**Hand-over after the visit to a façade contractor**

They set large glass units with a site crane and want a battery-electric vacuum lifter that hangs below the hook, tilts the pane and turns it under power. Today they hire a machine for each job. The operator must stand clear of the pane while working it.

**What it must do**
- Carry an 800 kg pane, picked up flat and set upright. Flat to upright within 45 s.
- Turn the pane without end stops, half a turn within 30 s. Crews centre the grip by eye, so allow 50 mm of error.
- Grip panes down to 1.15 by 2.75 m, with the whole gripping face inside the edge. For bigger panes the grip must spread at least 120 mm wider and 300 mm longer, reset on site with spanners.
- Run at 24 V, with a rated draw of 910 W.
- Handle twelve panes a shift on one charge, and recharge overnight from 230 V.

**What it must fit**
- The crane end is a 2 t bow shackle.
- It travels standing under a van rack: 850 mm high at most.
- 250 kg at most, so that their small crane keeps its reach.

**Site and safety**
- Outdoors, with rain and dust. Panes are wiped dry before gripping.
- A dead battery must neither drop the pane nor pass unnoticed.
- EN 13155 applies on building sites: with one vacuum circuit lost, the rest must hold twice the pane, or something else must catch it.

**Volume, cost and our shop**
- 200 a year, at a works cost of about 6,500 euros.
- We are steel fabricators who build lifting gear. There is about 20,000 euros for tooling on the whole product. We have two assembly fitters, and work done by feel inside a closed housing is what holds them up.

The designer's answer:

**How much grip a tilting pane needs**

The pane weighs 7.85 kN. Flat, the pads only have to pull. Tilted, they must also hold by friction. With a friction of 0.5 the pull needed is W(cos θ + 2 sin θ), which peaks at 63° with 2.24 W, or 17.5 kN. Twice that is 35 kN.

A 300 mm pad seals on a 294 mm circle. At the alarm level of 73 kPa it holds 67,900 mm² × 0.073 = 4.96 kN. Eight hold 39.7 kN, 2.3 times the worst demand. Six would reach only 1.7. Four larger pads could hold as much, but would support a long pane at fewer points. I take eight.

The 50 mm of gripping error sets the alarm level. The most loaded pad then takes up to 0.145 W of the pull and 0.134 W of the slide, instead of an eighth of each, and as the pads rock on bolts 75 mm above the glass, a 60 mm pane adds 105 / (8 × 355) = 0.037 W. At the worst tilt that makes √(0.145² + (2 × 0.134 + 0.037)²) = 0.338 W, or 2.65 kN. Twice that asks for 78 kPa; the alarm at 73 leaves only 1.9 times, so it has to be raised, and the pumps' settings with it. The pumps start at 74 kPa and stop at 75, so they run often, and each vacuum switch is set against a test gauge.

The pads form two circuits of four in a zigzag, so the centre of pull stays on the rotation axis if one fails. Flat, one circuit holds 2.5 times the pane. At 63° it holds it only 1.1 times.

**A frame that stretches**

The pads sit at 355 mm either side of the centre, and at 420 and 1,075 mm along it, so their spread is 1,010 by 2,450 mm. A fixed frame could not give both the small pane and the wider grip. The end crossbars therefore ride on 50 mm tubes that slide in 60 mm rails and lock at three settings 100 mm apart, for 400 mm more length. A second hole 72 mm further out at each pad gives 144 mm more width.

The worst case is full spread with one circuit lost. One end pad then carries 200 kg, and its rail takes 1,962 × 647/440 = 2.9 kN. At the edge of the centre plate, 1,003 mm away, that bends the rail by 2.9 kN m: 194 MPa in the 4 mm wall, against a yield of 355. A 3 mm wall would see about 247, so the rails are 4 mm and the other 60 mm tubes 3 mm.

Each pad rocks 5° on a cross bolt, so that it follows a sagging pane.

**Tilting from both sides of the mast**

The hinge lies about 210 mm above the glass. Upright, the pane alone asks 7.85 × 0.21 = 1.65 kN m; with the frame and the pane's thickness I estimate 1.9 kN m. The actuators' lever is 144 mm when flat but only 77 mm when upright, so upright decides.

One central actuator would need 25 kN and take the place of the batteries. Two, outside the mast, need 12.4 kN each. I buy 15 kN units with self-locking screws that hold 30 kN. They use 207 mm of their 215 mm stroke, and at 5.5 mm/s take 38 s.

Upright, the rods push down on the turntable, so the hinge carries their thrust as well as the load: about 34 kN, 17 kN a side. Over 31 mm between boss centres the 30 mm pin sees at most 17,000 × 31 / 2,650 = 200 MPa. It is 42CrMo4 in bronze bushes.

The shackle hole is almost plumb over the hinge. A travelling hook could follow the load only until it meets the upright frame, and it puts a moving part in the main load path. I keep one hole and accept some lean. In the 15 mm web, shear beside the hole is 10,050 / (2 × 19 × 15) = 18 MPa.

**Turning without a slip ring**

A four-point slewing ring takes pull and tipping moment in one bearing, and leaves its bore free for a two-passage rotary union. Only vacuum crosses it: every electric part stays above.

The bought worm drive gives 90 N m. Through 18 and 124 teeth that is 620 N m, rated at 600. A pane gripped 50 mm off centre asks 392 N m. At 4,000 rpm and 500:1 the frame turns at 7°/s. The first worm holds it without power. Four 0.5 mm shims set the backlash, and a guard shuts the nips.

**The mast is also the cabinet**

The mast is a welded box of 8 mm plate with a 6 mm floor, open at the front. Two 12 V, 20 Ah batteries lie stacked on the floor. The cost aim picks lead-acid: lithium would be lighter, but the mass limit does not need it.

Two actuators at 15 A and two pumps at 3.3 A take 880 W. Rotation would add 13 A, so the board allows one motion at a time.

Each circuit has a pump, a check valve, a 0.75 litre tank, a valve that stays as it is without power, and a filter. Its vacuum switch reads the pads' own line and runs the pump by wire. A separate 9 V box sounds the buzzer if the 24 V fails. The operator works by radio, and release needs two contacts.

**What the shop can make at 200 a year**

- **Frame, mast and turntable:** S355 tube and laser-cut plate, with S690 for the actuator ears, welded. The cost aim decides this, since it needs jigs but no moulds. Welding distorts, so both ring seats are milled 2 mm deep afterwards and the hinge is bored in line. 
- **Pad plates and saddles:** 1,600 of each a year, sand-cast in A356 with 2° draft, then milled. Die-casting tools would take the tooling money.
- **Seals:** EPDM, vulcanised onto the plates in one two-part mould.
- **Pins, hinge bushes and sleeves:** turned. The pinion is hobbed and induction hardened.
- **Tanks:** sawn aluminium tube with welded ends. The chassis is bent sheet, door and panel are flat stainless sheet, and the guard is printed nylon.
- **Bought:** actuators, ring, slew drive, union, pumps, valves and electrics. The control board is made to order.

**Hoses and leads that must bend**

From the union, two manifolds under the centre plate feed eight 8 mm hoses. These run through rings under the tubes and then coil along the rails, which gives the length for resetting. Both vacuum hoses and the slew motor's lead pass over and behind the hinge pin, so they slacken as the pads tilt. Each actuator lead has a plug outside the mast.

**Building it, and getting back in**

The frame's ladder is welded and its ring seat milled, then the stub arms are welded on. Once painted, the frame takes the crossbars, union, ring, manifolds and pads. Turntable and slew drive follow, then the mast and its actuators.

Pumps, tanks, valves, filters and most electrics sit on one chassis. The fitters pipe and leak-test it on the bench and slide it in from the front, so little is done by feel. The batteries follow under it. With the upper one out, the filter bowls come away downward through holes in the shelf.

**Check against the brief**

- **800 kg:** missed off centre, otherwise to be tested. With both circuits the pads hold a centred pane 2.3 times at the worst tilt, on dry glass with a friction of 0.5. Gripped 50 mm off centre, twice is missed: the most loaded pad holds 4.96 kN against 2.65, until the alarm is raised to 78 kPa.
- **EN 13155:** missed. One circuit holds a tilted pane twice only up to 450 kg centred, by the sum of its pads, or about 360 kg gripped 50 mm off centre, by the most loaded one; heavier panes need retaining straps. One strap round the pane lets it slide, since one end slackens as the other tightens. The number and run of the straps, their lugs on the turning frame and the guards for the glass edges have to be worked out, so that they catch 800 kg at any tilt and any turn, whichever edge is lowest.
- **Flat to upright:** the hinge travels 90° in 38 s, so the time is met. The attitude is missed for a freely hanging pane. Flat, its weight lies 95 mm beside the hook and 739 below, a lean of 7°. Upright it lies 206 beside and 618 below, 18°. With the lifter's own weight counted, a free pane hangs between about 8° and 73°, and comes plumb only with its lower edge set down. More tilt is no cure with the long side upright: the common weight would have to hang under the rope, where the frame is. Can the contractor land every pane on its lower edge first?
- **Rotation:** speed and torque met, endless, 26 s for half a turn, with 392 of 600 N m used. With the pane upright and the mast plumb, the turning frame passes about 80 mm from the shackle's centreline, so its clearance to the crane's hook is to be tested. A hook that fouls needs a sling that keeps it above the turning frame.
- **Operator clear of the pane:** to be tested; the hand transmitter is bought with the radio receiver and comes loose in the box, but the board's firmware is still to come.
- **Smallest pane:** met, 1,010 by 2,450 mm over the pads. On 1,150 by 2,750 mm that leaves 70 mm at the nearest edge, and 20 mm when gripped 50 mm off centre.
- **Spread:** met, 144 mm wider and 400 mm longer against 120 and 300, reset at hexagon bolts.
- **Height:** met, 769 of 850 mm.
- **Mass:** 225 kg by estimate; to be weighed.
- **Shackle:** met; pane and lifter are 1,025 kg together. The 16 mm pin passes the 22 mm hole, and the 21 mm jaw takes the 15 mm web.
- **24 V, 910 W:** met at rated current. Actuator peaks of 18 A each go briefly above it.
- **Twelve panes:** tilting and turning there and back takes 0.82 Ah a pane, 9.8 Ah in all. The batteries give their 20 Ah only in a slow discharge and far less at 30 A, and pumps and alarms come on top. Whether the charge lasts has to be worked out from their discharge curve and tested; if not, they must be larger. A 3 A charger returns 20 Ah in about 7 h at full current; the slower end of the charge comes on top, so overnight is to be tested too.
- **Dead battery:** valves and tanks keep the vacuum and the buzzer sounds; holding time to be tested.
- **Rain and dust:** gasket, a strip behind the door seam and pad covers; to be tested.
- **Works cost and tooling:** not costed; quotes and shop times have to be summed against the 6,500 and 20,000 euros before release. Welded plate, sand castings, lead-acid batteries and bought drives serve it.

Two more weak spots remain. The actuator ears see an estimated 255 MPa at the bore, still to be tested. Twice the load makes that 510, past the 355 of S355, so they are cut from S690 plate. They are welded with low-hydrogen wire and limited heat, by a procedure of their own that has to be qualified before the first machine. And the pumps reach their 75 kPa cut-off only up to about 900 m of altitude. Above about 1,050 m they don't even reach the alarm level of 73, so the buzzer keeps sounding and the lifter can't be used there. An alarm at 78 brings that limit down to about 600 m. The contractor has yet to say how high his sites lie; higher ones need pumps with a deeper vacuum.

The model that follows still lacks the straps with their lugs, and the higher settings of alarm and pumps. It can't be released without them; the contractor's answer on landing panes is needed before the first order.

design.py (build123d, millimetres) builds the pieces and their assembly, and ends with product, the parts list, where each made piece names the folder of its shop programs. Its other words: bodies: what moves as one, the first standing still; joins: how the copies of a body hold; joints: a tree, each at 0 in the pose drawn; stops: copies that meet at the end of a range; loops: pins that close a linkage; couples: gears, screws, belts and cables; cables: drawn only; order: each copy with the way it comes from, and how far; show: about six seconds of the product at work; stands: false if it is held, hung or bolted down; mounted: what a wall, door or bench holds; bends: pressed aside as the other moves; carries: the load of its use; yearly: how many are made in a year; spec: the ratings, loads, sizes and flows of such a product; drives: what moves each axis; tools: tool points with their payload. Part 1 of 4:

FILE: design.py
"""Electric vacuum glass lifter: 8 pads, 800 kg, powered tilt and endless powered rotation."""

import math

from build123d import *


# Frame
TUBE, TUBE_R, TUBE_WALL, RAIL_WALL = 60, 6, 3, 4  # the rails are telescoping tube, with the inner weld bead removed
TUBE_Z = 80
TUBE_TOP = TUBE_Z + TUBE / 2
RAIL_X, RAIL_LENGTH = 220, 2060
RUNG_Y = (-675, -250, 250, 675)
RUNG_LENGTH = 2 * RAIL_X - TUBE
HOSE_Z, HOSE_LANES, HOSE_CROSSINGS = 39, (165, -145), (15, 590)
HOSE_RING_D, HOSE_RING_HOLE = 18, 6.5
ARM_Y, BAR_Y, BAR_LENGTH = 420, 1075, 1000
ARM_ROOT = RAIL_X + TUBE / 2
PAD_X, PAD_SPARE = 355, 72
LOCK_Y = 940
EXT, EXT_WALL, EXT_LENGTH, EXT_PITCH = 50, 4, 400, 100
BOLT_SLEEVE_D, BOLT_SLEEVE_L = 16, 61.15
LOCK_COLLAR_D, LOCK_COLLAR_T = 20, 2
SLEEVE_HOLE = BOLT_SLEEVE_D + 0.5
CLAMP_W, CLAMP_H, CLAMP_T, CLAMP_R = 82, 87, 10, 9
CLAMP_BOLTS = (64, 69.5)
EXT_END = BAR_Y - TUBE / 2 - CLAMP_T
EXT_HOLES = [EXT_END - LOCK_Y + k * EXT_PITCH for k in range(3)]
DECK_W, DECK_L, DECK_T, DECK_HOLE = 488, 544, 8, 50
DECK_TOP = TUBE_TOP + DECK_T
BACKING_D, BACKING_BORE, BACKING_T = 352, 280, 15
CLEAR = {3: 3.4, 4: 4.5, 5: 5.5, 6: 6.6, 8: 9, 10: 11}
WASHER_T = {6: 1.6, 8: 1.6, 10: 2}  # ISO 7089
PITCH = {3: 0.5, 4: 0.7, 5: 0.8, 6: 1, 8: 1.25, 10: 1.5}
PORT_D, PORT_PITCH, PORT_CORE = 13.16, 1.337, 11.8  # G1/4, ISO 228

# Pads
PAD_D, LIP_Z = 300, 1
PLATE_Z, PLATE_D, PLATE_T, PLATE_H = 10, 236, 7, 25
PLATE_WALL, PLATE_BOSS_D, PLATE_RIB, PLATE_TAP = 7, 22, 5, 15
SCREEN_L = 8
SEAL_BORE, SEAL_WALL, SEAL_BEAD, SEAL_T = 184, 5, 6, 5
CHANNELS, CHANNEL_W, CHANNEL_H = 6, 4, 2
SADDLE_Z = PLATE_Z + PLATE_H
SADDLE_D, SADDLE_T, SADDLE_H, SADDLE_CHORD = 184, 8, 66, 160
SADDLE_GAP, CHEEK_Y, SEAT_Y, SEAT_W, SEAT_Z = 61.3, 38, 41, 26, 28
LEAD_IN_H, LEAD_IN_ANGLE = 4, 30  # inside the crown of each cheek
RIB_X, RIB_T, RIB_FOOT, RIB_H = 25, 7, 62, 55
PIVOT_Z = TUBE_Z - SADDLE_Z
PAD_BOLT_R, PAD_BOLT_ANGLES = 74, (45, 135, 225, 270, 315)
SPOT_D, SPOT_Z, VALVE_HOLE = 16, 6.5, 24
DRAFT, CAST_R = 2, 3
PAD_ROCK = 5.2
COVER_ROWS = [(151, 0, 0), (153, 0.5, 5), (147, 2, 13), (132, 2.5, 20.5), (112, 3, 26), (98, 1.5, 29.5), (91.2, 0, 34.5)]  # radius, depth of the pleats, height
COVER_PLEATS = 36
BALL_VALVE_H, VALVE_FLAT, VALVE_BALL_D = 44, 9, 12
STREET_H, STREET_LEG = 49, 14

# Slewing ring and its drive
MODULE, RING_TEETH, PINION_TEETH, BACKLASH = 3, 124, 18, 0.25
RING_H, RING_STEP, RING_BORE, RACE_R, BALL_D, BALLS = 34, 8, 172, 132, 16, 44
RACE_Z = (RING_H + RING_STEP) / 2
OUTER_BOLT_R, OUTER_BOLTS, INNER_BOLT_R, INNER_BOLTS = 158, 12, 102, 8
RING_FOOT_D, RING_FOOT_H, FACING, PILOT_PLAY = 356, 4, 2, 0.1  # both seats are sunk, and centre the races
DECK_SEAT = (2 * RACE_R - 4, RING_FOOT_D + PILOT_PLAY)
TABLE_SEAT = (RING_BORE - PILOT_PLAY, 2 * RACE_R + 1)
RING_Z = DECK_TOP - FACING
TABLE_Z, TABLE_T = RING_Z + RING_H + RING_STEP - FACING, 12
TABLE_TOP = TABLE_Z + TABLE_T
TABLE_FRONT, TABLE_BACK, TABLE_HALF, TABLE_HOLE = -94, 136, 175, 90
NOSE_X, NOSE_Y, NOSE_STEP = -278, (-16, 140), (-110, -68)
MESH = MODULE * (RING_TEETH + PINION_TEETH) / 2
PINION_X = -200
PINION_Y = math.sqrt(MESH**2 - PINION_X**2)
MESH_ANGLE = math.degrees(math.atan2(PINION_Y, PINION_X))
PINION_Z, PINION_FACE, PINION_HOLE = RING_Z + RING_FOOT_H, 32, 65
GUARD_R, GUARD_WALL, GUARD_GAP, GUARD_FLANGE_T, GUARD_BOLT_R = 35, 4, 4, 5, 47
SHAFT_D, SHAFT_PLAY, COLLAR_D, HOLLOW_D, HOLLOW_H = 25, 0.02, 34, 40, 92  # hollow shaft of a size 050 worm reducer
KEY_W, KEY_H, KEY_L, KEY_DEPTH = 8, 7, 50, 4  # DIN 6885 A
SHAFT_WASHER_D, SHAFT_WASHER_T, SHAFT_TAP = 36, 6, 19
BOX_H, BOX_FOOT, BOX_HALF, WORM_OFFSET = 92, 60, 60, 50
WORM_X, WORM_Z = PINION_X + WORM_OFFSET, TABLE_TOP + BOX_H / 2
HOLLOW_Z = WORM_Z - HOLLOW_H / 2
COLLAR_TOP = HOLLOW_Z - PINION_Z
SHAFT_LENGTH = COLLAR_TOP + HOLLOW_H - 1
KEY_Z = COLLAR_TOP + HOLLOW_H / 2
DRIVE_PLATE_T, DRIVE_PLATE_H, SIDE_PLATE_W = 8, 86, 66
FOOT_BOLTS, SIDE_BOLTS, BOX_TAP = (80, 56), (22, 40), 18
SHIM_T, SHIMS, SHIM_W = 0.5, 4, 108  # they set the backlash
SHIM_PACK = SHIMS * SHIM_T
MOTOR_FACE_Y, MOTOR_FLANGE, MOTOR_FLANGE_T, MOTOR_BOLTS = -8, 72, 8, 56
MOTOR_D, MOTOR_OFFSET, MOTOR_Y, MOTOR_Z, MOTOR_H = 82, 39, -46, 36, 110
GEARCASE_D, GEARCASE_W, MOTOR_SHAFT_D = 86, 88, 17
MOTOR_RATIO, BOX_RATIO = 50, 10
# Ball bearings as bore, outside and width (ISO 15)
B6008, B6005, B6003, B6002, B6001 = (40, 68, 15), (25, 47, 12), (17, 35, 10), (15, 32, 9), (12, 28, 8)
WHEEL_SEAT, WORM_SEAT, GEARCASE_WALL, SHIELD_Z = 28, 34, 14, MOTOR_H - 10

# Rotary union and manifolds
UNION_D, UNION_Z, UNION_H, UNION_FLAT, UNION_BOLT_R, UNION_FLANGE_T = 64, 162, 66, 28, 34, 10
UNION_PORT_Z, UNION_FOOT_Z, UNION_FOOT_Y = (197, 215), DECK_TOP - 12, 11
STAY_T, STAY_W, STAY_FOOT, STAY_H, STAY_BOLT_X, STAY_BOLT_Y, STAY_GAP = 3, 44, 44, 24, 32, 11, 1.5
STAY_X = UNION_FLAT + STAY_GAP
MANIFOLD_L, MANIFOLD_W, MANIFOLD_H, MANIFOLD_Y = 76, 45, 40, 55
MANIFOLD_PORTS, MANIFOLD_BOLT, GALLERY_Z, PORT_DEPTH = (24, 60), (14, 42), 20, 11

# Tilt hinge and actuators
HINGE_X, HINGE_Z, HINGE_D, PIN_PLAY = 90, 211, 30, 0.04
MAST_HALF, MAST_T = 120, 8
MAST_IN = MAST_HALF - MAST_T
BUSH_D, BUSH_L, BUSH_FLANGE_D, BUSH_FLANGE_T, BUSH_PRESS = 36, 30, 48, 3.6, 0.06
BUSH_BORE = HINGE_D + 0.12  # closes by the interference when pressed in
MAST_BOSS_D, LUG_BOSS_D, LUG_BOSS_L, WELD_GAP = 55, 50, 24, 0.3
LUG_Y, LUG_T, LUG_FRONT, LUG_SHOULDER, LUG_TOP, LUG_R = MAST_HALF + 4, 12, -82, -37, 286, 36
HINGE_LENGTH = 2 * (LUG_Y + LUG_BOSS_L) + 1
CAP_D, CAP_T, HINGE_TAP = 44, 5, 23
BLOCK_T, BLOCK_TOP, TOP_LUG_R, EYE_D = 20, 246, 17, 16
EAR_R, EAR_T = 20, 12  # the rod pushes across the ear when the pane is upright; its eye lies in the fork
EYE_BUSH_D = 18  # wrapped bush to ISO 3547
ACT_X, ACT_Y, EYE_LOW, EYE_HIGH = -54, LUG_Y + LUG_T + BLOCK_T + EAR_T / 2, 268, 682
ACT_LENGTH, STROKE, ACT_LEAD = EYE_HIGH - EYE_LOW, 215, 4
SPARE, OVERRUN = 4, 2  # stroke left with the pads flat, and from each end switch to the hard stop
FORK_D, FORK_GAP, FORK_DEPTH, FORK_H = 34, EAR_T + 2.6, EAR_R + 4, 30
ACT_MOTOR_X, ACT_MOTOR_R, ACT_GEAR_Z, ACT_MOTOR_Z = 86, 36, -80, -228
ACT_TUBE, ACT_BORE, ACT_CAP_Z, ACT_CAP_H, ROD_D, SCREW_D = (52, 46), 38, -366, 12, 30, 20  # screw Tr20x4
ACT_AXLES, CLEVIS_TANG = [(60, -74), (32.5, -66)], 19
B81103, THRUST_WEB, SCREW_COLLAR = (17, 30, 9), 10, 5  # cylindrical roller thrust bearings (ISO 104), 31 kN static each way
THRUST_Z = (ACT_GEAR_Z + 4 - THRUST_WEB - B81103[2], ACT_GEAR_Z + 4)
NUT_TOP, NUT_CAM = THRUST_Z[0] - SCREW_COLLAR - OVERRUN - SPARE, 1.5
NUT_FOOT = ACT_CAP_Z + OVERRUN + STROKE - SPARE
WIPER_Z, WIPER_H = ACT_CAP_Z - 8, 4
END_SWITCH, END_SWITCH_X, PLUNGER_D, PLUNGER_OUT = (4, 10, 20), ACT_BORE / 2 + 3, 3, 1
END_SWITCHES = [(NUT_TOP + SPARE, 1), (ACT_CAP_Z + OVERRUN, -1)]  # height of the plunger, and the way that the nut runs onto it
COVER_SCREWS = [(48, -27), (48, 27), (116, 0)]
CLEVIS_HEAD, CLEVIS_L, CLIP_D, CLIP_T, CLIP_Z = (22, 4), 40, 12, 1.3, 34.5  # groove for DIN 6799 12

# Mast
MAST_FRONT, MAST_BACK, MAST_TOP, MAST_HEEL = -86, 122, 717, 254
FLOOR_Z, FLOOR_T = 305, 6
FLOOR_TOP = FLOOR_Z + FLOOR_T
FLARE_HALF, FLARE_Z, BACK_PEAK = 164, (630, 690, 728), 756
BEAM_T, BEAM_TOP, BEAM_PEAK, BEAM_EAR_Z = 15, 744, 752, (672, 704)
HOOK_X, HOOK_Z, HOOK_D, HOOK_R = 95, 739, 22, 30
TENON, HALVING_Z = 10, 732  # the web passes through beam and back
LEAD_X, LEAD_Z, GROMMET_D = 102, 694, 11.5
SKIN_T, SKIN_HALF, SEAM_Z = 2, 122, 610
GASKET_T, GASKET_GAP, STRIP_H = 3, 2, 32
SKIN_IN = MAST_FRONT - GASKET_GAP
SKIN_BOLT_Y = MAST_HALF - MAST_T / 2
DOOR_BOLT_Z, PANEL_BOLT_Z = (325, 460, 595), (625, 705)
# y, z, size of the cut-out
ISOLATOR, STOP, BUZZER, METER = (84, 668, 22.5), (-56, 660, 16.5), (-88, 650, 22.5), (-86, 688, 32.5)
SWITCHES, LAMPS = [(42, 668, 27), (8, 668, 27)], [(-18, 660, 10.5), (-35, 660, 10.5)]
RECEIVER_Y, RECEIVER_Z, RECEIVER_SIZE, RECEIVER_BOLTS = -76, 374, (62, 42, 36), 40
SOCKET_AT, SOCKET_D, SOCKET_L = (RECEIVER_Y + 12, RECEIVER_Z - 15), 14, 13  # the receiver's plug, behind the door
BACKUP_Z, BACKUP_BOLTS = 545, (76, 60)
BACKUP_SIZE = (88, 72, 13)

# Inside the mast. The batteries lie on the floor with their poles to the door; over them one chassis carries all vacuum parts and electrics, and slides out.
VENT_D, VENT_X, GUTTER_Y, GLAND_X = 10, (-15, 20), 99, -75
OUTLET_Z = 636  # air comes in through the floor, and the batteries' gas leaves through both sides, sheltered behind the actuators
BATTERY, BATTERY_FRONT = (77, 181, 167), -62
BATTERY_BACK = BATTERY_FRONT + BATTERY[2]
BATTERY_Z = [FLOOR_TOP + BATTERY[0] * k for k in (0.5, 1.5)]
POLE_X, POLE_Y, POLE_TAP, POLE_LUG_L, POLE_FUSE_L = 26, 78, 12, 14, 30
STRAP_W, STRAP_T, STRAP_LOOP = 20, 1, (90, 20)
FOAM, FOAM_GAP, CUSHION = (150, 24, 6), 4, (120, 40, 20)  # the bar presses the batteries between them; nothing drags once it is off
BAR_X, BAR_Z, BAR_W, BAR_T = BATTERY_FRONT - FOAM_GAP, FLOOR_TOP + BATTERY[0], 30, 3
SHELF_Z, SHEET_T = 474, 2
SHELF_TOP = SHELF_Z + SHEET_T
PILLAR, PILLAR_H, PILLAR_TAP, PILLAR_SLOPE = 12, SHELF_Z - FLOOR_TOP, 14, 10
PILLAR_X, PILLAR_Y = (BAR_X + PILLAR / 2, 50), BATTERY[1] / 2 + 2 + PILLAR / 2
CHASSIS_FRONT, CHASSIS_BACK, CHASSIS_HALF, CHASSIS_TOP = BAR_X + SHEET_T, 62, 109, 688
TAB_Y, TAB_FOOT, TAB_BOLT_Z = PILLAR_Y - PILLAR / 2, SHELF_Z - 20, SHELF_Z - 12
WING_FRONT, WING_HALF, WING_Z = -36, 106, 604
TANK_W, TANK_D, TANK_WALL, TANK_R, TANK_Y, TANK_Z, TANK_TOP = 100, 50, 3, 4, 54, 480, 686
TANK_END_T, TANK_LAND, TANK_BOLTS, TANK_TAP = 12, 3, 70, 12  # the ends stand out, which leaves a corner for their fillets
TANK_X = CHASSIS_BACK + SHEET_T + TANK_LAND + TANK_D / 2
TANK_LENGTH = TANK_TOP - TANK_Z - 2 * TANK_END_T
TANK_BOSS_D, TANK_BOSS_L, TANK_HOLE = 22, 12, 14
BOSS_X = TANK_X - TANK_D / 2 - TANK_BOSS_L
PUMP_Y, CHECK_Z, LANE_Y, LANE_Z = 30, 585, 84, 546
TANK_PORTS = [(PUMP_Y, CHECK_Z), (LANE_Y, LANE_Z)]
PUMP_X, PUMP_SIZE, PUMP_FEET, MOUNT_H, PUMP_PORT_H = 8, (96, 54, 72), (70, 36), 10, 46
SOLENOID_SIZE, COIL_H, PORT_H = (40, 24, 34), 32, 18
CHECK_L, NIPPLE_L, FILTER_SIZE, BOWL_D, BOWL_H, TEE_L, TEE_LEG = 38, 6, (36, 32, 24), 32, 44, 30, 13
SOLENOID_X = BOSS_X - NIPPLE_L - SOLENOID_SIZE[0] / 2
FILTER_X = SOLENOID_X - SOLENOID_SIZE[0] / 2 - NIPPLE_L - FILTER_SIZE[0] / 2
BOWL_HOLE = BOWL_D + 8  # with the upper battery out, each filter's bowl is drained and drawn off through the shelf
DROP_X, DROP_Y = FILTER_X - FILTER_SIZE[0] / 2 - TEE_LEG, 96
FUSES_AT, FUSES_SIZE, CONTACTOR_AT, CONTACTOR_SIZE, MODULE_BOLTS = (-59, 28), (30, 64, 34), (-59, -37), (30, 50, 48), 36
DRIVER_X, DRIVER_Z, DRIVER_SIZE, DRIVER_BOLTS = 2, 644, (76, 72, 28), (52, 44)
BOARD_SIZE, BOARD_T, BOARD_Z, BOARD_BOLTS, BOARD_PROP, BOARD_LIFT = (144, 86), 1.6, 643, (134, 76), 24, 8
BOARD_FACE, STANDOFF_D = CHASSIS_BACK - BOARD_LIFT - BOARD_T, 4.2
LEAD_CLIP_AT = (76, 12)
CHARGER_X, CHARGER_SIZE, CHARGER_BOLTS, INLET = 32, (64, 130, 34), 150, (16, 24, 16)
# Plugs on the control board: y and z on the chassis
ROW_LOW, ROW_HIGH = BOARD_Z - 35, BOARD_Z + 35
PLUGS = {
    "valve A": (53, ROW_LOW), "pump A": (36, ROW_LOW), "supply": (17, ROW_LOW), "lamps": (-8, ROW_LOW), "stop": (-23, ROW_LOW),
    "pump B": (-36, ROW_LOW), "valve B": (-53, ROW_LOW), "tilt": (53, ROW_HIGH), "switch A": (36, ROW_HIGH),
    "switch B": (19, ROW_HIGH), "receiver": (0, ROW_HIGH), "contactor": (-18, ROW_HIGH), "panel": (-35, ROW_HIGH), "slew": (-53, ROW_HIGH),
    "back-up": (-63, BOARD_Z - 6), "isolator": (-63, BOARD_Z + 6),
}

UP, DOWN = (Align.CENTER, Align.CENTER, Align.MIN), (Align.CENTER, Align.CENTER, Align.MAX)
CUT = Mode.SUBTRACT
X, Y, Z = Vector(1, 0, 0), Vector(0, 1, 0), Vector(0, 0, 1)
BOTH = (-1, 1)


def at(x, y, z, along=Z, x_dir=None):
    """A place whose z axis points along the given way."""
    return Plane((x, y, z), x_dir or (Y if abs(along.X) > 0.5 else X), along).location


def polar(r, angle):
    return r * math.cos(math.radians(angle)), r * math.sin(math.radians(angle))


def circle_of(r, count):
    return [polar(r, 360 / count * (k + 0.5)) for k in range(count)]


def grid(size, centre=(0, 0)):
    return [(centre[0] + i * size[0] / 2, centre[1] + j * size[1] / 2) for i in BOTH for j in BOTH]


def mirrored(half):
    """A symmetric outline from its right half."""
    return half + [(-u, v) for u, v in reversed(half)]


def block(x0, x1, y0, y1, z0, z1, mode=Mode.ADD):
    with Locations((x0, y0, z0)):
        Box(x1 - x0, y1 - y0, z1 - z0, align=Align.MIN, mode=mode)


def rod(d, length, start=(0, 0, 0), along=Z, mode=Mode.ADD):
    with Locations(at(*start, along)):
        Cylinder(d / 2, length, align=UP, mode=mode)


def drilled(d, depth, start, along, core=None):
    """A blind hole that ends in the drill's point; with a core size, a tapped one."""
    rod(d, depth, start, along, CUT)
    deep = depth + (3 * (d - core) if core else 0)
    r = (core or d) / 2
    rod(2 * r, deep, start, along, CUT)
    with Locations(at(*(Vector(start) + along * deep), along)):
        Cone(r, 0, r / math.tan(math.radians(59)), align=UP, mode=CUT)


def holes(d, points):
    with Locations(*points):
        Circle(d / 2, mode=CUT)


def hexagon(across_flats, z0, z1, mode=Mode.ADD):
    with BuildSketch(Plane.XY.offset(z0)) as section:
        RegularPolygon(across_flats / 2, 6, major_radius=False)
    extrude(section.sketch, z1 - z0, mode=mode)


def turned(profile, mode=Mode.ADD):
    with BuildSketch(Plane.XZ) as section:
        Polygon(*profile, align=None)
    revolve(section.sketch, Axis.Z, mode=mode)


def annulus(diameters, z0, z1, mode=Mode.ADD):
    inner, outer = (d / 2 for d in diameters)
    turned([(inner, z0), (outer, z0), (outer, z1), (inner, z1)], mode)


def tube_section(w, h, wall, r):
    with BuildSketch() as section:
        RectangleRounded(w, h, r)
        RectangleRounded(w - 2 * wall, h - 2 * wall, r - wall, mode=CUT)
    return section.sketch


def tangent(point, centre, r, side):
    """Where a line from the point touches the circle."""
    du, dv = point[0] - centre[0], point[1] - centre[1]
    angle = math.atan2(dv, du) + side * math.acos(r / math.hypot(du, dv))
    return centre[0] + r * math.cos(angle), centre[1] + r * math.sin(angle)


def gear_outline(teeth, backlash=0.0):
    """Involute teeth of 20 degrees, the first on +x."""
    pitch_r = MODULE * teeth / 2
    base, root, tip = pitch_r * math.cos(math.radians(20)), pitch_r - 1.25 * MODULE, pitch_r + MODULE
    involute = lambda r: math.degrees(math.tan(a := math.acos(min(base / r, 1))) - a)
    half = lambda r: 90 / teeth - math.degrees(backlash / 2 / pitch_r) + involute(pitch_r) - involute(r)
    low = max(base, root)
    radii = [low + (tip - low) * k / 4 for k in range(5)]
    with BuildSketch() as outline:
        with BuildLine():
            for k in range(teeth):
                mid, following = 360 * k / teeth, 360 * (k + 1) / teeth
                for side in BOTH:
                    flank = [polar(r, mid + side * half(r)) for r in radii]
                    Spline(*flank) if root < base else ThreePointArc(*flank[::2])
                    if root < base:
                        Line(polar(root, mid + side * half(low)), flank[0])
                ThreePointArc(*(polar(tip, mid + side * half(tip)) for side in (-1, 0, 1)))
                ThreePointArc(polar(root, mid + half(low)), polar(root, (mid + following) / 2), polar(root, following - half(low)))
        make_face()
    return outline.sketch


# Frame


RAIL_RINGS = [side * y for y in HOSE_CROSSINGS for side in BOTH]


def make_rail():
    with BuildPart() as part:
        extrude(tube_section(TUBE, TUBE, RAIL_WALL, TUBE_R), RAIL_LENGTH / 2, both=True)
        for side in BOTH:
            rod(SLEEVE_HOLE, TUBE, (0, -TUBE / 2, side * LOCK_Y), Y, CUT)
        for z in RAIL_RINGS:
            rod(HOSE_RING_HOLE, TUBE / 2, (0, 0, z), Y, CUT)
    return part.part


def make_rung():
    """The holes for the hose rings also vent it while it is welded."""
    with BuildPart() as part:
        extrude(tube_section(TUBE, TUBE, TUBE_WALL, TUBE_R), RUNG_LENGTH / 2, both=True)
        for z in HOSE_LANES:
            rod(HOSE_RING_HOLE, TUBE / 2, (0, 0, z), -X, CUT)
    return part.part


ARM_HOLES = [PAD_X - ARM_ROOT, PAD_X + PAD_SPARE - ARM_ROOT]
BAR_HOLES = [side * x for side in BOTH for x in (PAD_X, PAD_X + PAD_SPARE)]


def make_stub_arm():
    with BuildPart() as part:
        extrude(tube_section(TUBE, TUBE, TUBE_WALL, TUBE_R), BAR_LENGTH / 2 - ARM_ROOT)
        for z in ARM_HOLES:
            rod(SLEEVE_HOLE, TUBE, (-TUBE / 2, 0, z), X, CUT)
    return part.part


def make_crossbar():
    with BuildPart() as part:
        extrude(tube_section(TUBE, TUBE, TUBE_WALL, TUBE_R), BAR_LENGTH / 2, both=True)
        for z in BAR_HOLES:
            rod(SLEEVE_HOLE, TUBE, (-TUBE / 2, 0, z), X, CUT)
    return part.part


def make_extension():
    with BuildPart() as part:
        extrude(tube_section(EXT, EXT, EXT_WALL, TUBE_R), EXT_LENGTH)
        for z in EXT_HOLES:
            rod(SLEEVE_HOLE, EXT, (0, -EXT / 2, z), Y, CUT)
    return part.part


def make_bolt_sleeve():
    """Longer than the tube is wide: the bolt clamps the sleeve, and the tube bears on its smooth outside."""
    with BuildPart() as part:
        Cylinder(BOLT_SLEEVE_D / 2, BOLT_SLEEVE_L)
        chamfer(part.edges().group_by(Axis.Z)[-1], 0.5)
        Hole(CLEAR[10] / 2)
    return part.part


def make_lock_sleeve():
    """It hangs in the rail by its collar until the bolt is in; origin under the collar."""
    r, bore, collar = BOLT_SLEEVE_D / 2, CLEAR[10] / 2, LOCK_COLLAR_D / 2
    with BuildPart() as part:
        turned([(bore, LOCK_COLLAR_T), (collar, LOCK_COLLAR_T), (collar, 0), (r, 0), (r, 0.5 - BOLT_SLEEVE_L), (r - 0.5, -BOLT_SLEEVE_L), (bore, -BOLT_SLEEVE_L)])
    return part.part


def clamp_blank(hole):
    with BuildPart() as part:
        with BuildSketch():
            RectangleRounded(CLAMP_W, CLAMP_H, CLAMP_R)
            holes(hole, grid(CLAMP_BOLTS))
        extrude(amount=CLAMP_T)
    return part.part


def make_extension_flange():
    return clamp_blank(8)


def make_clamp_plate():
    return clamp_blank(CLEAR[8])


UNION_BOLTS = [polar(UNION_BOLT_R, 90 * k) for k in range(4)]
MANIFOLD_BOLTS = grid((2 * MANIFOLD_BOLT[0], 2 * (MANIFOLD_Y + MANIFOLD_BOLT[1])))
OUTER_HOLES, INNER_HOLES = circle_of(OUTER_BOLT_R, OUTER_BOLTS), circle_of(INNER_BOLT_R, INNER_BOLTS)


def make_centre_plate():
    with BuildPart() as part:
        with BuildSketch():
            RectangleRounded(DECK_W, DECK_L, 6)
            Circle(DECK_HOLE / 2, mode=CUT)
            holes(CLEAR[10], OUTER_HOLES)
            holes(6, UNION_BOLTS + MANIFOLD_BOLTS)
        extrude(amount=DECK_T)
        annulus(DECK_SEAT, DECK_T - FACING, DECK_T, CUT)
    return part.part


def make_backing_ring():
    """Welded under the centre plate, it makes the ring's seat 21 thick."""
    with BuildPart() as part:
        with BuildSketch():
            Circle(BACKING_D / 2)
            Circle(BACKING_BORE / 2, mode=CUT)
            holes(CLEAR[10], OUTER_HOLES)
        extrude(amount=BACKING_T)
    return part.part


def make_manifold():
    """A gallery from a plugged end, an inlet from below, and two cross holes that give four outlets."""
    with BuildPart() as part:
        block(-MANIFOLD_W / 2, MANIFOLD_W / 2, 0, MANIFOLD_L, 0, MANIFOLD_H)
        drilled(PORT_CORE, MANIFOLD_PORTS[-1], (0, 0, GALLERY_Z), Y)
        rod(PORT_D, PORT_DEPTH, (0, 0, GALLERY_Z), Y, CUT)
        rod(PORT_CORE, MANIFOLD_H - GALLERY_Z, (0, MANIFOLD_PORTS[0], MANIFOLD_H), -Z, CUT)
        rod(PORT_D, PORT_DEPTH, (0, MANIFOLD_PORTS[0], MANIFOLD_H), -Z, CUT)
        for side in BOTH:
            for y in MANIFOLD_PORTS:
                rod(PORT_CORE, MANIFOLD_W / 2, (0, y, GALLERY_Z), X * side, CUT)
                rod(PORT_D, PORT_DEPTH, (side * MANIFOLD_W / 2, y, GALLERY_Z), X * -side, CUT)
            rod(CLEAR[6], MANIFOLD_H, (side * MANIFOLD_BOLT[0], MANIFOLD_BOLT[1], 0), Z, CUT)
    return part.part


# Pads

PAD_BOLTS = [polar(PAD_BOLT_R, angle) for angle in PAD_BOLT_ANGLES]
PAD_BOSSES = [*PAD_BOLTS, (0, PAD_BOLT_R)]
LEAN = math.tan(math.radians(DRAFT))


def foot_edges(part, z, within):
    """Where walls and ribs stand on the floor at z."""
    return [e for e in part.edges() if all(abs((e @ u).Z - z) < 1e-3 and math.hypot((e @ u).X, (e @ u).Y) < within for u in (0, 0.5, 1))]


def saddle_casting(stock=0.0):
    """The saddle as it leaves the sand, with stock under its base and between its cheeks."""
    inner = SADDLE_GAP / 2 - 0.8 * stock
    with BuildPart() as cheek:
        with BuildSketch(Plane.XZ):
            with BuildLine():
                arch = ThreePointArc((-SADDLE_CHORD / 2, SADDLE_T), (0, SADDLE_H), (SADDLE_CHORD / 2, SADDLE_T))
                Line(arch @ 1, arch @ 0)
            make_face()
        extrude(amount=-SADDLE_D / 2)
        with BuildSketch(Plane.YZ):
            Polygon((inner - SADDLE_H * LEAN, 0), (CHEEK_Y + SADDLE_H * LEAN, 0), (CHEEK_Y, SADDLE_H), (inner, SADDLE_H), align=None)
        extrude(amount=SADDLE_D / 2, both=True, mode=Mode.INTERSECT)
        for x, width, top, foot, crest in [*[(side * RIB_X, RIB_T, RIB_H, RIB_FOOT, CHEEK_Y + 4) for side in BOTH], (0, SEAT_W, RIB_H + 4, SEAT_Y + 4, SEAT_Y + 2)]:
            for z, reach in ((SADDLE_T, foot), (top, crest)):
                half = width / 2 + (top - z - 20) * LEAN
                with BuildSketch(Plane.XY.offset(z)):
                    Polygon((x - half, CHEEK_Y - 4), (x + half, CHEEK_Y - 4), (x + half, reach), (x - half, reach), align=None)
            loft()
        flank = max(cheek.faces().filter_by(lambda f: f.normal_at().Y > 0.99), key=lambda f: f.area)
        fillet([e for e in flank.edges() if abs(e.center().X) < RIB_X + RIB_T and abs((e % 0.5).Z) > 0.9], CAST_R)
    with BuildPart() as part:
        turned([(0, -stock), (SADDLE_D / 2 + stock * LEAN, -stock), (SADDLE_D / 2 - SADDLE_T * LEAN, SADDLE_T), (0, SADDLE_T)])
        with PolarLocations(0, 2):
            add(cheek.part)
        fillet(foot_edges(part, SADDLE_T, SADDLE_D / 2 - 1), CAST_R - 0.5)
    return part.part


def make_pad_saddle():
    casting = saddle_casting()
    with BuildPart() as part:
        add(casting)
        block(-SADDLE_D / 2, SADDLE_D / 2, -SADDLE_GAP / 2, SADDLE_GAP / 2, SPOT_Z, SADDLE_H + 1, CUT)
        with BuildSketch(Plane.YZ):
            flare = 2 * LEAD_IN_H * math.tan(math.radians(LEAD_IN_ANGLE))
            Polygon(*mirrored([(SADDLE_GAP / 2, SADDLE_H - LEAD_IN_H), (SADDLE_GAP / 2 + flare, SADDLE_H + LEAD_IN_H)]), align=None)
        extrude(amount=SADDLE_D / 2, both=True, mode=CUT)
        for side in BOTH:
            block(-SEAT_W / 2 - 2, SEAT_W / 2 + 2, *sorted((side * SEAT_Y, side * (SEAT_Y + 10))), SEAT_Z, SADDLE_H, CUT)
        rod(CLEAR[10], SADDLE_D, (0, -SADDLE_D / 2, PIVOT_Z), Y, CUT)
        for x, y in PAD_BOLTS:
            rod(CLEAR[8], SADDLE_T, (x, y, 0), Z, CUT)
            rod(SPOT_D, SADDLE_H, (x, y, SPOT_Z), Z, CUT)
        rod(VALVE_HOLE, SADDLE_T, (0, PAD_BOLT_R, 0), Z, CUT)
    return part.part


def plate_casting(stock=0.0):
    """The pad plate as it leaves the sand, with stock on both faces: a disc, a ring wall, six bosses and a cross of ribs."""
    rim, ring, top = PLATE_D / 2, SADDLE_D / 2 - 2, PLATE_H + stock
    spread = (PLATE_H - PLATE_T) * LEAN
    with BuildPart() as part:
        turned([(0, -stock), (rim + stock * LEAN, -stock), (rim - PLATE_T * LEAN, PLATE_T), (ring + spread, PLATE_T), (ring - stock * LEAN, top), (0, top)])
        with BuildSketch(Plane.XY.offset(PLATE_T)) as pockets:
            Circle(ring - PLATE_WALL - spread)
            holes(PLATE_BOSS_D + 2 * spread, PAD_BOSSES)
            for angle in (45, 135):
                Rectangle(PLATE_D, PLATE_RIB + 2 * spread, rotation=angle, mode=CUT)
            seams = [0, *(y for _, y in PAD_BOSSES)]
            fillet([v for v in pockets.vertices() if all(abs(v.Y - y) > 1e-3 for y in seams)], 2 * CAST_R)
        extrude(amount=PLATE_H, taper=-DRAFT, mode=CUT)
        fillet(foot_edges(part, PLATE_T, ring + 1), CAST_R)
    return part.part


def make_pad_plate():
    casting = plate_casting()
    with BuildPart() as part:
        add(casting)
        for x, y in PAD_BOLTS:
            drilled(8, PLATE_TAP, (x, y, PLATE_H), -Z, 6.8)
        rod(PORT_D, PLATE_H, (0, PAD_BOLT_R, 0), Z, CUT)
    return part.part


SEAL_SEAT = PLATE_Z - LIP_Z
SEAL_TOP = SEAL_SEAT + PLATE_T + 3
SEAL_UNDER = [(SEAL_BORE / 2, SEAL_SEAT - SEAL_T),  # two grooves leave three friction ribs
              *[(SEAL_BORE / 2 + r + dr, SEAL_SEAT - SEAL_T + dz) for r in (7, 18) for dr, dz in ((0, 0), (1, 2), (3, 2), (4, 0))],
              (PLATE_D / 2 + 2, SEAL_SEAT - SEAL_T), (PLATE_D / 2 + 5, SEAL_SEAT - SEAL_T + 2), (PAD_D / 2 - 3, 0), (PAD_D / 2, 0)]
SEAL_OVER = [(PAD_D / 2 - 0.5, 2), (PLATE_D / 2 + SEAL_WALL + 1, SEAL_SEAT + 2), (PLATE_D / 2 + SEAL_WALL - 1, SEAL_TOP), (PLATE_D / 2 - SEAL_BEAD, SEAL_TOP),
             (PLATE_D / 2 - SEAL_BEAD, SEAL_SEAT + PLATE_T), (PLATE_D / 2 - PLATE_T * LEAN, SEAL_SEAT + PLATE_T), (PLATE_D / 2, SEAL_SEAT), (SEAL_BORE / 2 + 0.5, SEAL_SEAT)]


def seal_channels(mode):
    """They lead the vacuum across the friction ribs and out to the lip."""
    with BuildSketch(Plane.XY.offset(SEAL_SEAT - SEAL_T)) as plan:
        with PolarLocations(SEAL_BORE / 2 - 4, CHANNELS):
            Rectangle((PLATE_D - SEAL_BORE) / 2 + 9, CHANNEL_W, align=(Align.MIN, Align.CENTER))
    extrude(plan.sketch, CHANNEL_H, mode=mode)


def make_pad_seal():
    with BuildPart() as part:
        turned(SEAL_UNDER + SEAL_OVER)
        seal_channels(CUT)
    return part.part


def make_pad_cover():
    def pleated(r, depth, z):
        count = 4 * COVER_PLEATS
        wave = lambda k: depth * math.sin(k * math.pi / 2) * (0.7 + 0.3 * math.sin(14 * math.pi * k / count))
        points = [Vector(*polar(r + wave(k), 360 * k / count), z) for k in range(count)]
        return Face(Wire([Edge.make_spline(points, periodic=True, parameters=list(range(count + 1)))]))

    with BuildPart() as part:
        loft([pleated(*row) for row in COVER_ROWS], ruled=True)
        loft([pleated(r - 1.5, depth, max(z, LIP_Z)) for r, depth, z in COVER_ROWS], ruled=True, mode=CUT)
    return part.part


# Turntable

STAY_BOLTS = [(STAY_X + STAY_BOLT_X, side * STAY_BOLT_Y) for side in BOTH]
GUARD_BOLTS = [(PINION_X + x, PINION_Y + y) for x, y in (polar(GUARD_BOLT_R, MESH_ANGLE + side * 90) for side in BOTH)]


def make_turntable():
    with BuildPart() as part:
        with BuildSketch() as outline:
            Polygon((TABLE_FRONT, -TABLE_HALF), (TABLE_BACK, -TABLE_HALF), (TABLE_BACK, TABLE_HALF), (TABLE_FRONT, TABLE_HALF), (TABLE_FRONT, NOSE_Y[1]),
                    (NOSE_X, NOSE_Y[1]), (NOSE_X, NOSE_Y[0]), (NOSE_STEP[0], NOSE_Y[0]), NOSE_STEP, (TABLE_FRONT, NOSE_STEP[1] - 30), align=None)
            fillet(outline.vertices(), 8)
            Circle(TABLE_HOLE / 2, mode=CUT)
            holes(PINION_HOLE, [(PINION_X, PINION_Y)])
            holes(CLEAR[10], INNER_HOLES)
            holes(6, STAY_BOLTS)
            holes(5, GUARD_BOLTS)
        extrude(amount=TABLE_T)
        annulus(TABLE_SEAT, 0, FACING, CUT)
    return part.part


def make_hinge_lug():
    """Origin on the hinge axis."""
    front, foot, crest = LUG_FRONT - HINGE_X, TABLE_TOP - HINGE_Z, LUG_TOP - HINGE_Z
    shoulder = (LUG_SHOULDER - HINGE_X, crest)
    with BuildPart() as part:
        with BuildSketch():
            Polygon((front, foot), (LUG_R, foot), (LUG_R, 0), tangent(shoulder, (0, 0), LUG_R, -1), shoulder, (front + 6, crest), align=None)
            Circle(LUG_R)
            Circle((LUG_BOSS_D + WELD_GAP) / 2, mode=CUT)
        extrude(amount=LUG_T)
    return part.part


def boss(d, bore, length):
    with BuildPart() as part:
        Cylinder(d / 2, length, align=UP)
        Hole(bore / 2)
        chamfer(part.edges().filter_by(GeomType.CIRCLE), 1)
    return part.part


def make_lug_boss():
    return boss(LUG_BOSS_D, HINGE_D, LUG_BOSS_L)


def make_mast_boss():
    return boss(MAST_BOSS_D, BUSH_D, BUSH_L)


def eye_plate(r, length):
    """A strip with a round end about the seat of its bush."""
    with BuildPart() as part:
        with BuildSketch():
            Rectangle(2 * r, length, align=(Align.CENTER, Align.MAX))
            Circle(r)
            Circle(EYE_BUSH_D / 2, mode=CUT)
        extrude(amount=EAR_T)
    return part.part


def make_actuator_ear():
    return eye_plate(EAR_R, EYE_LOW - TABLE_TOP)


def make_top_lug():
    return eye_plate(TOP_LUG_R, BEAM_TOP - EYE_HIGH)


def make_ear_block():
    with BuildPart() as part:
        with BuildSketch():
            Rectangle(2 * EAR_R - 8, BLOCK_TOP - TABLE_TOP, align=(Align.CENTER, Align.MIN))
        extrude(amount=BLOCK_T)
    return part.part


def drive_plate(width, bolts):
    """An upright plate of the slew drive, slotted for setting; origin at the height of the worm."""
    with BuildPart() as part:
        with BuildSketch() as outline:
            with Locations((0, -BOX_H / 2)):
                Rectangle(width, DRIVE_PLATE_H, align=(Align.CENTER, Align.MIN))
            fillet(outline.vertices().group_by(Axis.Y)[-1], 4)
            with Locations(*bolts):
                SlotCenterToCenter(2 * SHIM_PACK, CLEAR[8], mode=CUT)
        extrude(amount=DRIVE_PLATE_T)
    return part.part


FOOT_PLATE_W = 2 * BOX_HALF + DRIVE_PLATE_T
FOOT_HOLES = grid(FOOT_BOLTS, (DRIVE_PLATE_T / 2, 0))
SIDE_HOLES = [(SHIM_PACK + SIDE_BOLTS[0] - SIDE_PLATE_W / 2, side * SIDE_BOLTS[1] / 2) for side in BOTH]


def make_reducer_foot_plate():
    return drive_plate(FOOT_PLATE_W, FOOT_HOLES)


def make_reducer_side_plate():
    return drive_plate(SIDE_PLATE_W, SIDE_HOLES)


def make_drive_shim():
    """It stands on the turntable, with its holes in line with the bolts; origin at the height of the worm."""
    with BuildPart() as part:
        with BuildSketch():
            with Locations((0, -BOX_H / 2)):
                RectangleRounded(SHIM_W, DRIVE_PLATE_H, 3, align=(Align.CENTER, Align.MIN))
            holes(CLEAR[8], grid(FOOT_BOLTS))
        extrude(amount=SHIM_T)
    return part.part


def make_pinion_guard():
    """Shuts the nips on both sides of the mesh; origin on the pinion's axis, under the turntable, with the ring toward -x."""
    outer, high, ring = GUARD_R + GUARD_WALL, TABLE_Z - DECK_TOP - GUARD_GAP, MODULE * (RING_TEETH + 2) + 2 * GUARD_GAP
    with BuildPart() as part:
        with BuildSketch():
            Circle(outer)
            Rectangle(outer, 2 * outer, align=(Align.MAX, Align.CENTER))
        extrude(amount=-high)
        with BuildSketch():
            SlotCenterToCenter(2 * GUARD_BOLT_R, 20, rotation=90)
            holes(CLEAR[5], [(0, side * GUARD_BOLT_R) for side in BOTH])
        extrude(amount=-GUARD_FLANGE_T)
        rod(2 * GUARD_R, high, along=-Z, mode=CUT)
        block(-outer, 0, -GUARD_R, GUARD_R, -high, 0, CUT)
        rod(ring, high, (-MESH, 0, 0), -Z, CUT)
    return part.part


def make_pinion_shaft():
    teeth, r = gear_outline(PINION_TEETH, BACKLASH), (SHAFT_D - SHAFT_PLAY) / 2
    with BuildPart() as part:
        extrude(teeth, PINION_FACE)
        turned([(0, PINION_FACE), (COLLAR_D / 2, PINION_FACE), (COLLAR_D / 2, COLLAR_TOP), (r, COLLAR_TOP), (r, SHAFT_LENGTH - 1), (r - 1, SHAFT_LENGTH), (0, SHAFT_LENGTH)])
        with BuildSketch(Plane.YZ.offset(SHAFT_D / 2 - KEY_DEPTH)):
            with Locations((0, KEY_Z)):
                SlotOverall(KEY_L, KEY_W, rotation=90)
        extrude(amount=KEY_DEPTH, mode=CUT)
        drilled(8, SHAFT_TAP, (0, 0, SHAFT_LENGTH), -Z, 6.8)
    return part.part


def washer(d, hole, t):
    with BuildPart() as part:
        with BuildSketch():
            Circle(d / 2)
            Circle(hole / 2, mode=CUT)
        extrude(amount=t)
    return part.part


def make_shaft_washer():
    return washer(SHAFT_WASHER_D, CLEAR[8], SHAFT_WASHER_T)


def make_hinge_cap():
    return washer(CAP_D, CLEAR[10], CAP_T)


def make_union_stay():
    """An angle that catches the flat of the union's housing and leaves it free to centre itself; origin at its outer corner."""
    with BuildPart() as part:
        with BuildSketch(Plane.XZ) as section:
            Polygon((0, 0), (STAY_FOOT, 0), (STAY_FOOT, STAY_T), (STAY_T, STAY_T), (STAY_T, STAY_H), (0, STAY_H), align=None)
            corners = section.vertices().sort_by_distance((0, 0, 0))
            fillet(corners[1], STAY_T)
            fillet(section.vertices().sort_by_distance((0, 0, 0))[0], 2 * STAY_T)
        extrude(amount=STAY_W / 2, both=True)
        for side in BOTH:
            rod(CLEAR[6], STAY_T, (STAY_BOLT_X, side * STAY_BOLT_Y, 0), Z, CUT)
    return part.part


# Hinge


def make_hinge_pin():
    with BuildPart() as part:
        Cylinder((HINGE_D - PIN_PLAY) / 2, HINGE_LENGTH)
        chamfer(part.edges().filter_by(GeomType.CIRCLE), 1)
        for side in BOTH:
            drilled(10, HINGE_TAP, (0, 0, side * HINGE_LENGTH / 2), Z * -side, 8.5)
    return part.part


def make_hinge_bush():
    """Its flange takes the side thrust against the lug's boss; origin under the flange."""
    r, bore = (BUSH_D + BUSH_PRESS) / 2, BUSH_BORE / 2
    with BuildPart() as part:
        turned([(bore + 0.5, BUSH_FLANGE_T), (BUSH_FLANGE_D / 2, BUSH_FLANGE_T), (BUSH_FLANGE_D / 2, 0), (r, 0), (r, 1.5 - BUSH_L),
                (r - 0.5, -BUSH_L), (bore, -BUSH_L), (bore, BUSH_FLANGE_T - 0.5)])
    return part.part


CLEVIS_R = (EYE_D - 0.06) / 2


def make_clevis_pin():
    """Origin under the head."""
    head_r, head_h = CLEVIS_HEAD[0] / 2, CLEVIS_HEAD[1]
    groove = -CLIP_Z - CLIP_T - 0.1
    with BuildPart() as part:
        turned([(0, head_h), (head_r - 0.5, head_h), (head_r, head_h - 0.5), (head_r, 0), (CLEVIS_R, 0), (CLEVIS_R, -CLIP_Z), (CLIP_D / 2, -CLIP_Z),
                (CLIP_D / 2, groove), (CLEVIS_R, groove), (CLEVIS_R, 1 - CLEVIS_L), (CLEVIS_R - 1, -CLEVIS_L), (0, -CLEVIS_L)])
    return part.part


# Mast

SIDE_TAPS = [(MAST_FRONT - HINGE_X, z - HINGE_Z, MAST_T / 2) for z in DOOR_BOLT_Z + PANEL_BOLT_Z]
SIDE_TAP_DEPTH = 10
WEB_SLOT = BEAM_T + 2 * WELD_GAP


def side_blank():
    """The mast's side as cut; origin on the hinge axis."""
    front, back, top, heel = MAST_FRONT - HINGE_X, MAST_BACK - HINGE_X, MAST_TOP - HINGE_Z, MAST_HEEL - HINGE_Z
    r, toe = back + MAST_T, (front, FLOOR_Z - FLOOR_T - HINGE_Z)
    with BuildSketch() as outline:
        Polygon(toe, tangent(toe, (0, 0), r, 1), (r, 0), (r, heel), (back, heel), (back, top), (front, top), align=None)
        Circle(r)
        Circle((MAST_BOSS_D + WELD_GAP) / 2, mode=CUT)
        holes(GROMMET_D, [(LEAD_X - HINGE_X, LEAD_Z - HINGE_Z)])
        holes(VENT_D, [(x - HINGE_X, OUTLET_Z - HINGE_Z) for x in VENT_X])
    return outline.sketch


def make_mast_side():
    with BuildPart() as part:
        extrude(side_blank(), MAST_T)
        for start in SIDE_TAPS:
            drilled(4, SIDE_TAP_DEPTH, start, X, 3.3)
    return part.part


def make_mast_back():
    half = [(MAST_HALF, MAST_HEEL), (MAST_HALF, FLARE_Z[0]), (FLARE_HALF, FLARE_Z[1]), (FLARE_HALF, FLARE_Z[2]), (BEAM_T, BACK_PEAK)]
    with BuildPart() as part:
        with BuildSketch() as outline:
            Polygon(*mirrored([(y, z - MAST_HEEL) for y, z in half]), align=None)
            fillet([v for v in outline.vertices() if v.Y > 0], 8)
            with Locations((0, MAST_TOP - MAST_HEEL)):
                Rectangle(WEB_SLOT, BACK_PEAK - MAST_TOP, align=(Align.CENTER, Align.MIN), mode=CUT)
        extrude(amount=MAST_T)
    return part.part


PILLARS = [(x, side * PILLAR_Y) for x in PILLAR_X for side in BOTH]
DROPS, FLOOR_DROPS = [[(DROP_X, side * y) for side in BOTH] for y in (DROP_Y, GUTTER_Y)]
GLANDS = [(GLAND_X, side * GUTTER_Y) for side in BOTH]  # slew motor, charger
VENTS = [(x, side * GUTTER_Y) for x in VENT_X for side in BOTH]
CHARGER_HOLES = [(CHARGER_X, side * CHARGER_BOLTS / 2) for side in BOTH]


def make_mast_floor():
    with BuildPart() as part:
        with BuildSketch():
            with Locations((MAST_FRONT, 0)):
                Rectangle(MAST_BACK - MAST_FRONT, 2 * MAST_IN, align=(Align.MIN, Align.CENTER))
            holes(CLEAR[6], PILLARS)
            holes(GROMMET_D, FLOOR_DROPS)
            holes(VENT_D, VENTS)
            holes(12, GLANDS)
            holes(5, CHARGER_HOLES)
        extrude(amount=FLOOR_T)
    return part.part


def make_mast_roof():
    with BuildPart() as part:
        with BuildSketch():
            Rectangle(MAST_BACK - MAST_FRONT, 2 * MAST_IN)
        extrude(amount=MAST_T)
    return part.part


def make_top_beam():
    """Straddles the mast; origin in the middle of the roof."""
    inside, end = MAST_HALF + WELD_GAP, ACT_Y - EAR_T / 2
    half = [(inside, MAST_TOP), (inside, BEAM_EAR_Z[0]), (inside + 6, BEAM_EAR_Z[0]), (inside + 14, BEAM_EAR_Z[1]), (end, BEAM_EAR_Z[1]), (end, BEAM_TOP),
            (BEAM_T, BEAM_PEAK), (WEB_SLOT / 2, BEAM_PEAK), (WEB_SLOT / 2, HALVING_Z)]
    with BuildPart() as part:
        with BuildSketch():
            Polygon(*mirrored([(y, z - MAST_TOP) for y, z in half]), align=None)
        extrude(amount=BEAM_T)
    return part.part


def make_lifting_web():
    """Origin in the hole, which takes the pin of a 2 t bow shackle."""
    front, back, foot = ACT_X - BEAM_T / 2 - TENON - HOOK_X, MAST_BACK + MAST_T + TENON - HOOK_X, MAST_TOP - HOOK_Z
    nose, tail = (front, BEAM_PEAK - HOOK_Z), (back, BEAM_PEAK - HOOK_Z)
    with BuildPart() as part:
        with BuildSketch():
            with BuildLine():
                crest, shoulder = tangent(nose, (0, 0), HOOK_R, -1), tangent(tail, (0, 0), HOOK_R, 1)
                Polyline(crest, nose, (front, foot), (back, foot), tail, shoulder)
                RadiusArc(shoulder, crest, -HOOK_R)
            make_face()
            Circle(HOOK_D / 2, mode=CUT)
            with Locations((ACT_X - HOOK_X, foot)):
                Rectangle(WEB_SLOT, HALVING_Z - MAST_TOP, align=(Align.CENTER, Align.MIN), mode=CUT)
        extrude(amount=BEAM_T)
    return part.part


TANK_HOLES = [(y - TANK_Y, z - TANK_Z - TANK_END_T) for y, z in TANK_PORTS]
TANK_TAPS = [(-TANK_D / 2 - TANK_LAND, side * TANK_BOLTS / 2, TANK_END_T / 2) for side in BOTH]


def make_tank():
    """The far one, of 0.75 litre."""
    with BuildPart() as part:
        extrude(tube_section(TANK_D, TANK_W, TANK_WALL, TANK_R), TANK_LENGTH)
        for y, z in TANK_HOLES:
            rod(TANK_HOLE, TANK_D / 2, (0, y, z), -X, CUT)
    return part.part


def make_near_tank():
    far = make_tank()
    with BuildPart() as part:
        add(mirror(far, Plane.XZ, mode=Mode.PRIVATE))
    return part.part


def make_tank_cap():
    with BuildPart() as part:
        with BuildSketch():
            RectangleRounded(TANK_D + 2 * TANK_LAND, TANK_W + 2 * TANK_LAND, TANK_R)
        extrude(amount=TANK_END_T)
        for start in TANK_TAPS:
            drilled(6, TANK_TAP, start, X, 5)
    return part.part


def make_tank_foot():
    end = make_tank_cap()
    with BuildPart() as part:
        add(end)
        Hole(PORT_D / 2)
    return part.part


def make_tank_boss():
    return washer(TANK_BOSS_D, PORT_D, TANK_BOSS_L)


BACKUP_HOLES = grid(BACKUP_BOLTS, (0, BACKUP_Z))
RECEIVER_HOLES = [(RECEIVER_Y + side * RECEIVER_BOLTS / 2, RECEIVER_Z + RECEIVER_SIZE[1] / 2) for side in BOTH]

def skin(z0, z1, bolt_z, rounds, squares=()):
    """A front sheet of the cabinet; its x runs to the operator's right, its origin is the middle of the lower edge."""
    with BuildPart() as part:
        with BuildSketch():
            RectangleRounded(2 * SKIN_HALF, z1 - z0, 3, align=(Align.CENTER, Align.MIN))
            holes(CLEAR[4], [(side * SKIN_BOLT_Y, z - z0) for z in bolt_z for side in BOTH])
            for y, z, d in rounds:
                holes(d, [(-y, z - z0)])
            for y, z, size in squares:
                with Locations((-y, z - z0)):
                    Rectangle(size, size, mode=CUT)
        extrude(amount=SKIN_T)
    return part.part


def make_door():
    return skin(FLOOR_Z, SEAM_Z - 2, DOOR_BOLT_Z, [(*SOCKET_AT, SOCKET_D + 2), *[(y, z, CLEAR[4]) for y, z in RECEIVER_HOLES + BACKUP_HOLES]])


def make_door_strip():
    """Welded behind the door's upper edge, it runs up behind the panel and sheds rain outward."""
    with BuildPart() as part:
        with BuildSketch():
            RectangleRounded(2 * MAST_IN - 1, STRIP_H, 2)
        extrude(amount=SKIN_T)
    return part.part


def make_instrument_panel():
    return skin(SEAM_Z, MAST_TOP, PANEL_BOLT_Z, [ISOLATOR, STOP, BUZZER, METER, *LAMPS], SWITCHES)


MOUNTS = [p for side in BOTH for p in grid(PUMP_FEET, (PUMP_X, side * PUMP_Y))]
TANK_SCREWS = [(side * TANK_Y + y, z + high) for side in BOTH for z in (TANK_Z, TANK_TOP - TANK_END_T) for _, y, high in TANK_TAPS]
MODULE_HOLES = [(x, y + side * MODULE_BOLTS / 2) for x, y in (FUSES_AT, CONTACTOR_AT) for side in BOTH]
BOARD_SCREWS = grid(BOARD_BOLTS) + [(0, side * BOARD_PROP) for side in BOTH]
BOARD_HOLES = [(y, BOARD_Z + z) for y, z in BOARD_SCREWS]
DRIVER_HOLES = grid(DRIVER_BOLTS, (DRIVER_X, DRIVER_Z))
# Holes as diameter and places: in the shelf (x, y), in the wall (y, z) and in each wing (x, z)
SHELF_CUTS = [(CLEAR[4], MOUNTS + MODULE_HOLES), (GROMMET_D, DROPS), (BOWL_HOLE, [(FILTER_X, side * LANE_Y) for side in BOTH])]
WALL_CUTS = [(TANK_BOSS_D + 2, [(side * y, z) for side in BOTH for y, z in TANK_PORTS]), (CLEAR[6], TANK_SCREWS)]
WING_CUTS = [(CLEAR[4], DRIVER_HOLES)]
RELIEF_Y, RELIEF_H = WING_HALF - 3 * SHEET_T, 4


def make_chassis():
    """Shelf, back wall, two wings and two tabs of one sheet; origin under the shelf, on the mast's centre."""
    t, back, half, top = SHEET_T, CHASSIS_BACK, WING_HALF, CHASSIS_TOP - SHELF_Z
    wing_z = WING_Z - SHELF_Z
    with BuildPart() as part:
        with BuildSketch(Plane.XZ) as section:
            Polygon((CHASSIS_FRONT, 0), (back + t, 0), (back + t, wing_z), (back, wing_z), (back, t), (CHASSIS_FRONT, t), align=None)
            fillet(section.vertices().sort_by_distance((back, t, 0))[0], t)
            fillet(section.vertices().sort_by_distance((back + t, 0, 0))[0], 2 * t)
        extrude(amount=CHASSIS_HALF, both=True)
        for side in BOTH:
            block(back, back + t, *sorted((side * RELIEF_Y, side * CHASSIS_HALF)), wing_z - RELIEF_H, wing_z, CUT)
        with BuildSketch(Plane.XY.offset(wing_z)) as plan:
            Polygon((WING_FRONT, -half), (back + t, -half), (back + t, half), (WING_FRONT, half), (WING_FRONT, half - t), (back, half - t), (back, t - half), (WING_FRONT, t - half), align=None)
            fillet([v for v in plan.vertices() if abs(v.X - back) < 0.01], t)
            fillet([v for v in plan.vertices() if abs(v.X - back - t) < 0.01], 2 * t)
        extrude(amount=top - wing_z)
        for side in BOTH:
            with BuildSketch(Plane.XZ.offset(-side * (TAB_Y + CHASSIS_HALF) / 2)) as tab:
                Polygon((CHASSIS_FRONT, t), (BAR_X - t, t), (BAR_X - t, TAB_FOOT - SHELF_Z), (BAR_X, TAB_FOOT - SHELF_Z), (BAR_X, 0), (CHASSIS_FRONT, 0), align=None)
                fillet(tab.vertices().sort_by_distance((BAR_X, 0, 0))[0], t)
                fillet(tab.vertices().sort_by_distance((BAR_X - t, t, 0))[0], 2 * t)
            extrude(amount=(CHASSIS_HALF - TAB_Y) / 2, both=True)
            rod(CLEAR[5], t, (BAR_X, side * PILLAR_Y, TAB_BOLT_Z - SHELF_Z), -X, CUT)
        for d, points in SHELF_CUTS:
            for x, y in points:
                rod(d, t, (x, y, 0), Z, CUT)
        for d, points in WALL_CUTS + [(STANDOFF_D, BOARD_HOLES)]:
            for y, z in points:
                rod(d, t, (back, y, z - SHELF_Z), X, CUT)
        for d, points in WING_CUTS:
            for x, z in points:
                rod(d, 2 * half, (x, -half, z - SHELF_Z), Y, CUT)
    return part.part


PILLAR_DROP = PILLAR * math.tan(math.radians(PILLAR_SLOPE))
PILLAR_TAPS = [(-PILLAR / 2, 0, z - FLOOR_TOP) for z in (BAR_Z, TAB_BOLT_Z)]


def make_pillar():
    """Guides the batteries and carries the chassis, which its sloping top leads in."""
    with BuildPart() as part:
        with BuildSketch(Plane.XZ):
            Polygon((-PILLAR / 2, 0), (PILLAR / 2, 0), (PILLAR / 2, PILLAR_H), (-PILLAR / 2, PILLAR_H - PILLAR_DROP), align=None)
        extrude(amount=PILLAR / 2, both=True)
        drilled(6, PILLAR_TAP, (0, 0, 0), Z, 5)
        for start in PILLAR_TAPS:
            rod(5, PILLAR, start, X, CUT)
    return part.part


def make_battery_bar():
    with BuildPart() as part:
        with BuildSketch():
            RectangleRounded(2 * PILLAR_Y + PILLAR, BAR_W, 4)
            holes(CLEAR[5], [(side * PILLAR_Y, 0) for side in BOTH])
        extrude(amount=BAR_T)
    return part.part


def make_control_board():
    with BuildPart() as part:
        with BuildSketch():
            Rectangle(*BOARD_SIZE)
            holes(3.2, BOARD_SCREWS)
        extrude(amount=BOARD_T)
    return part.part
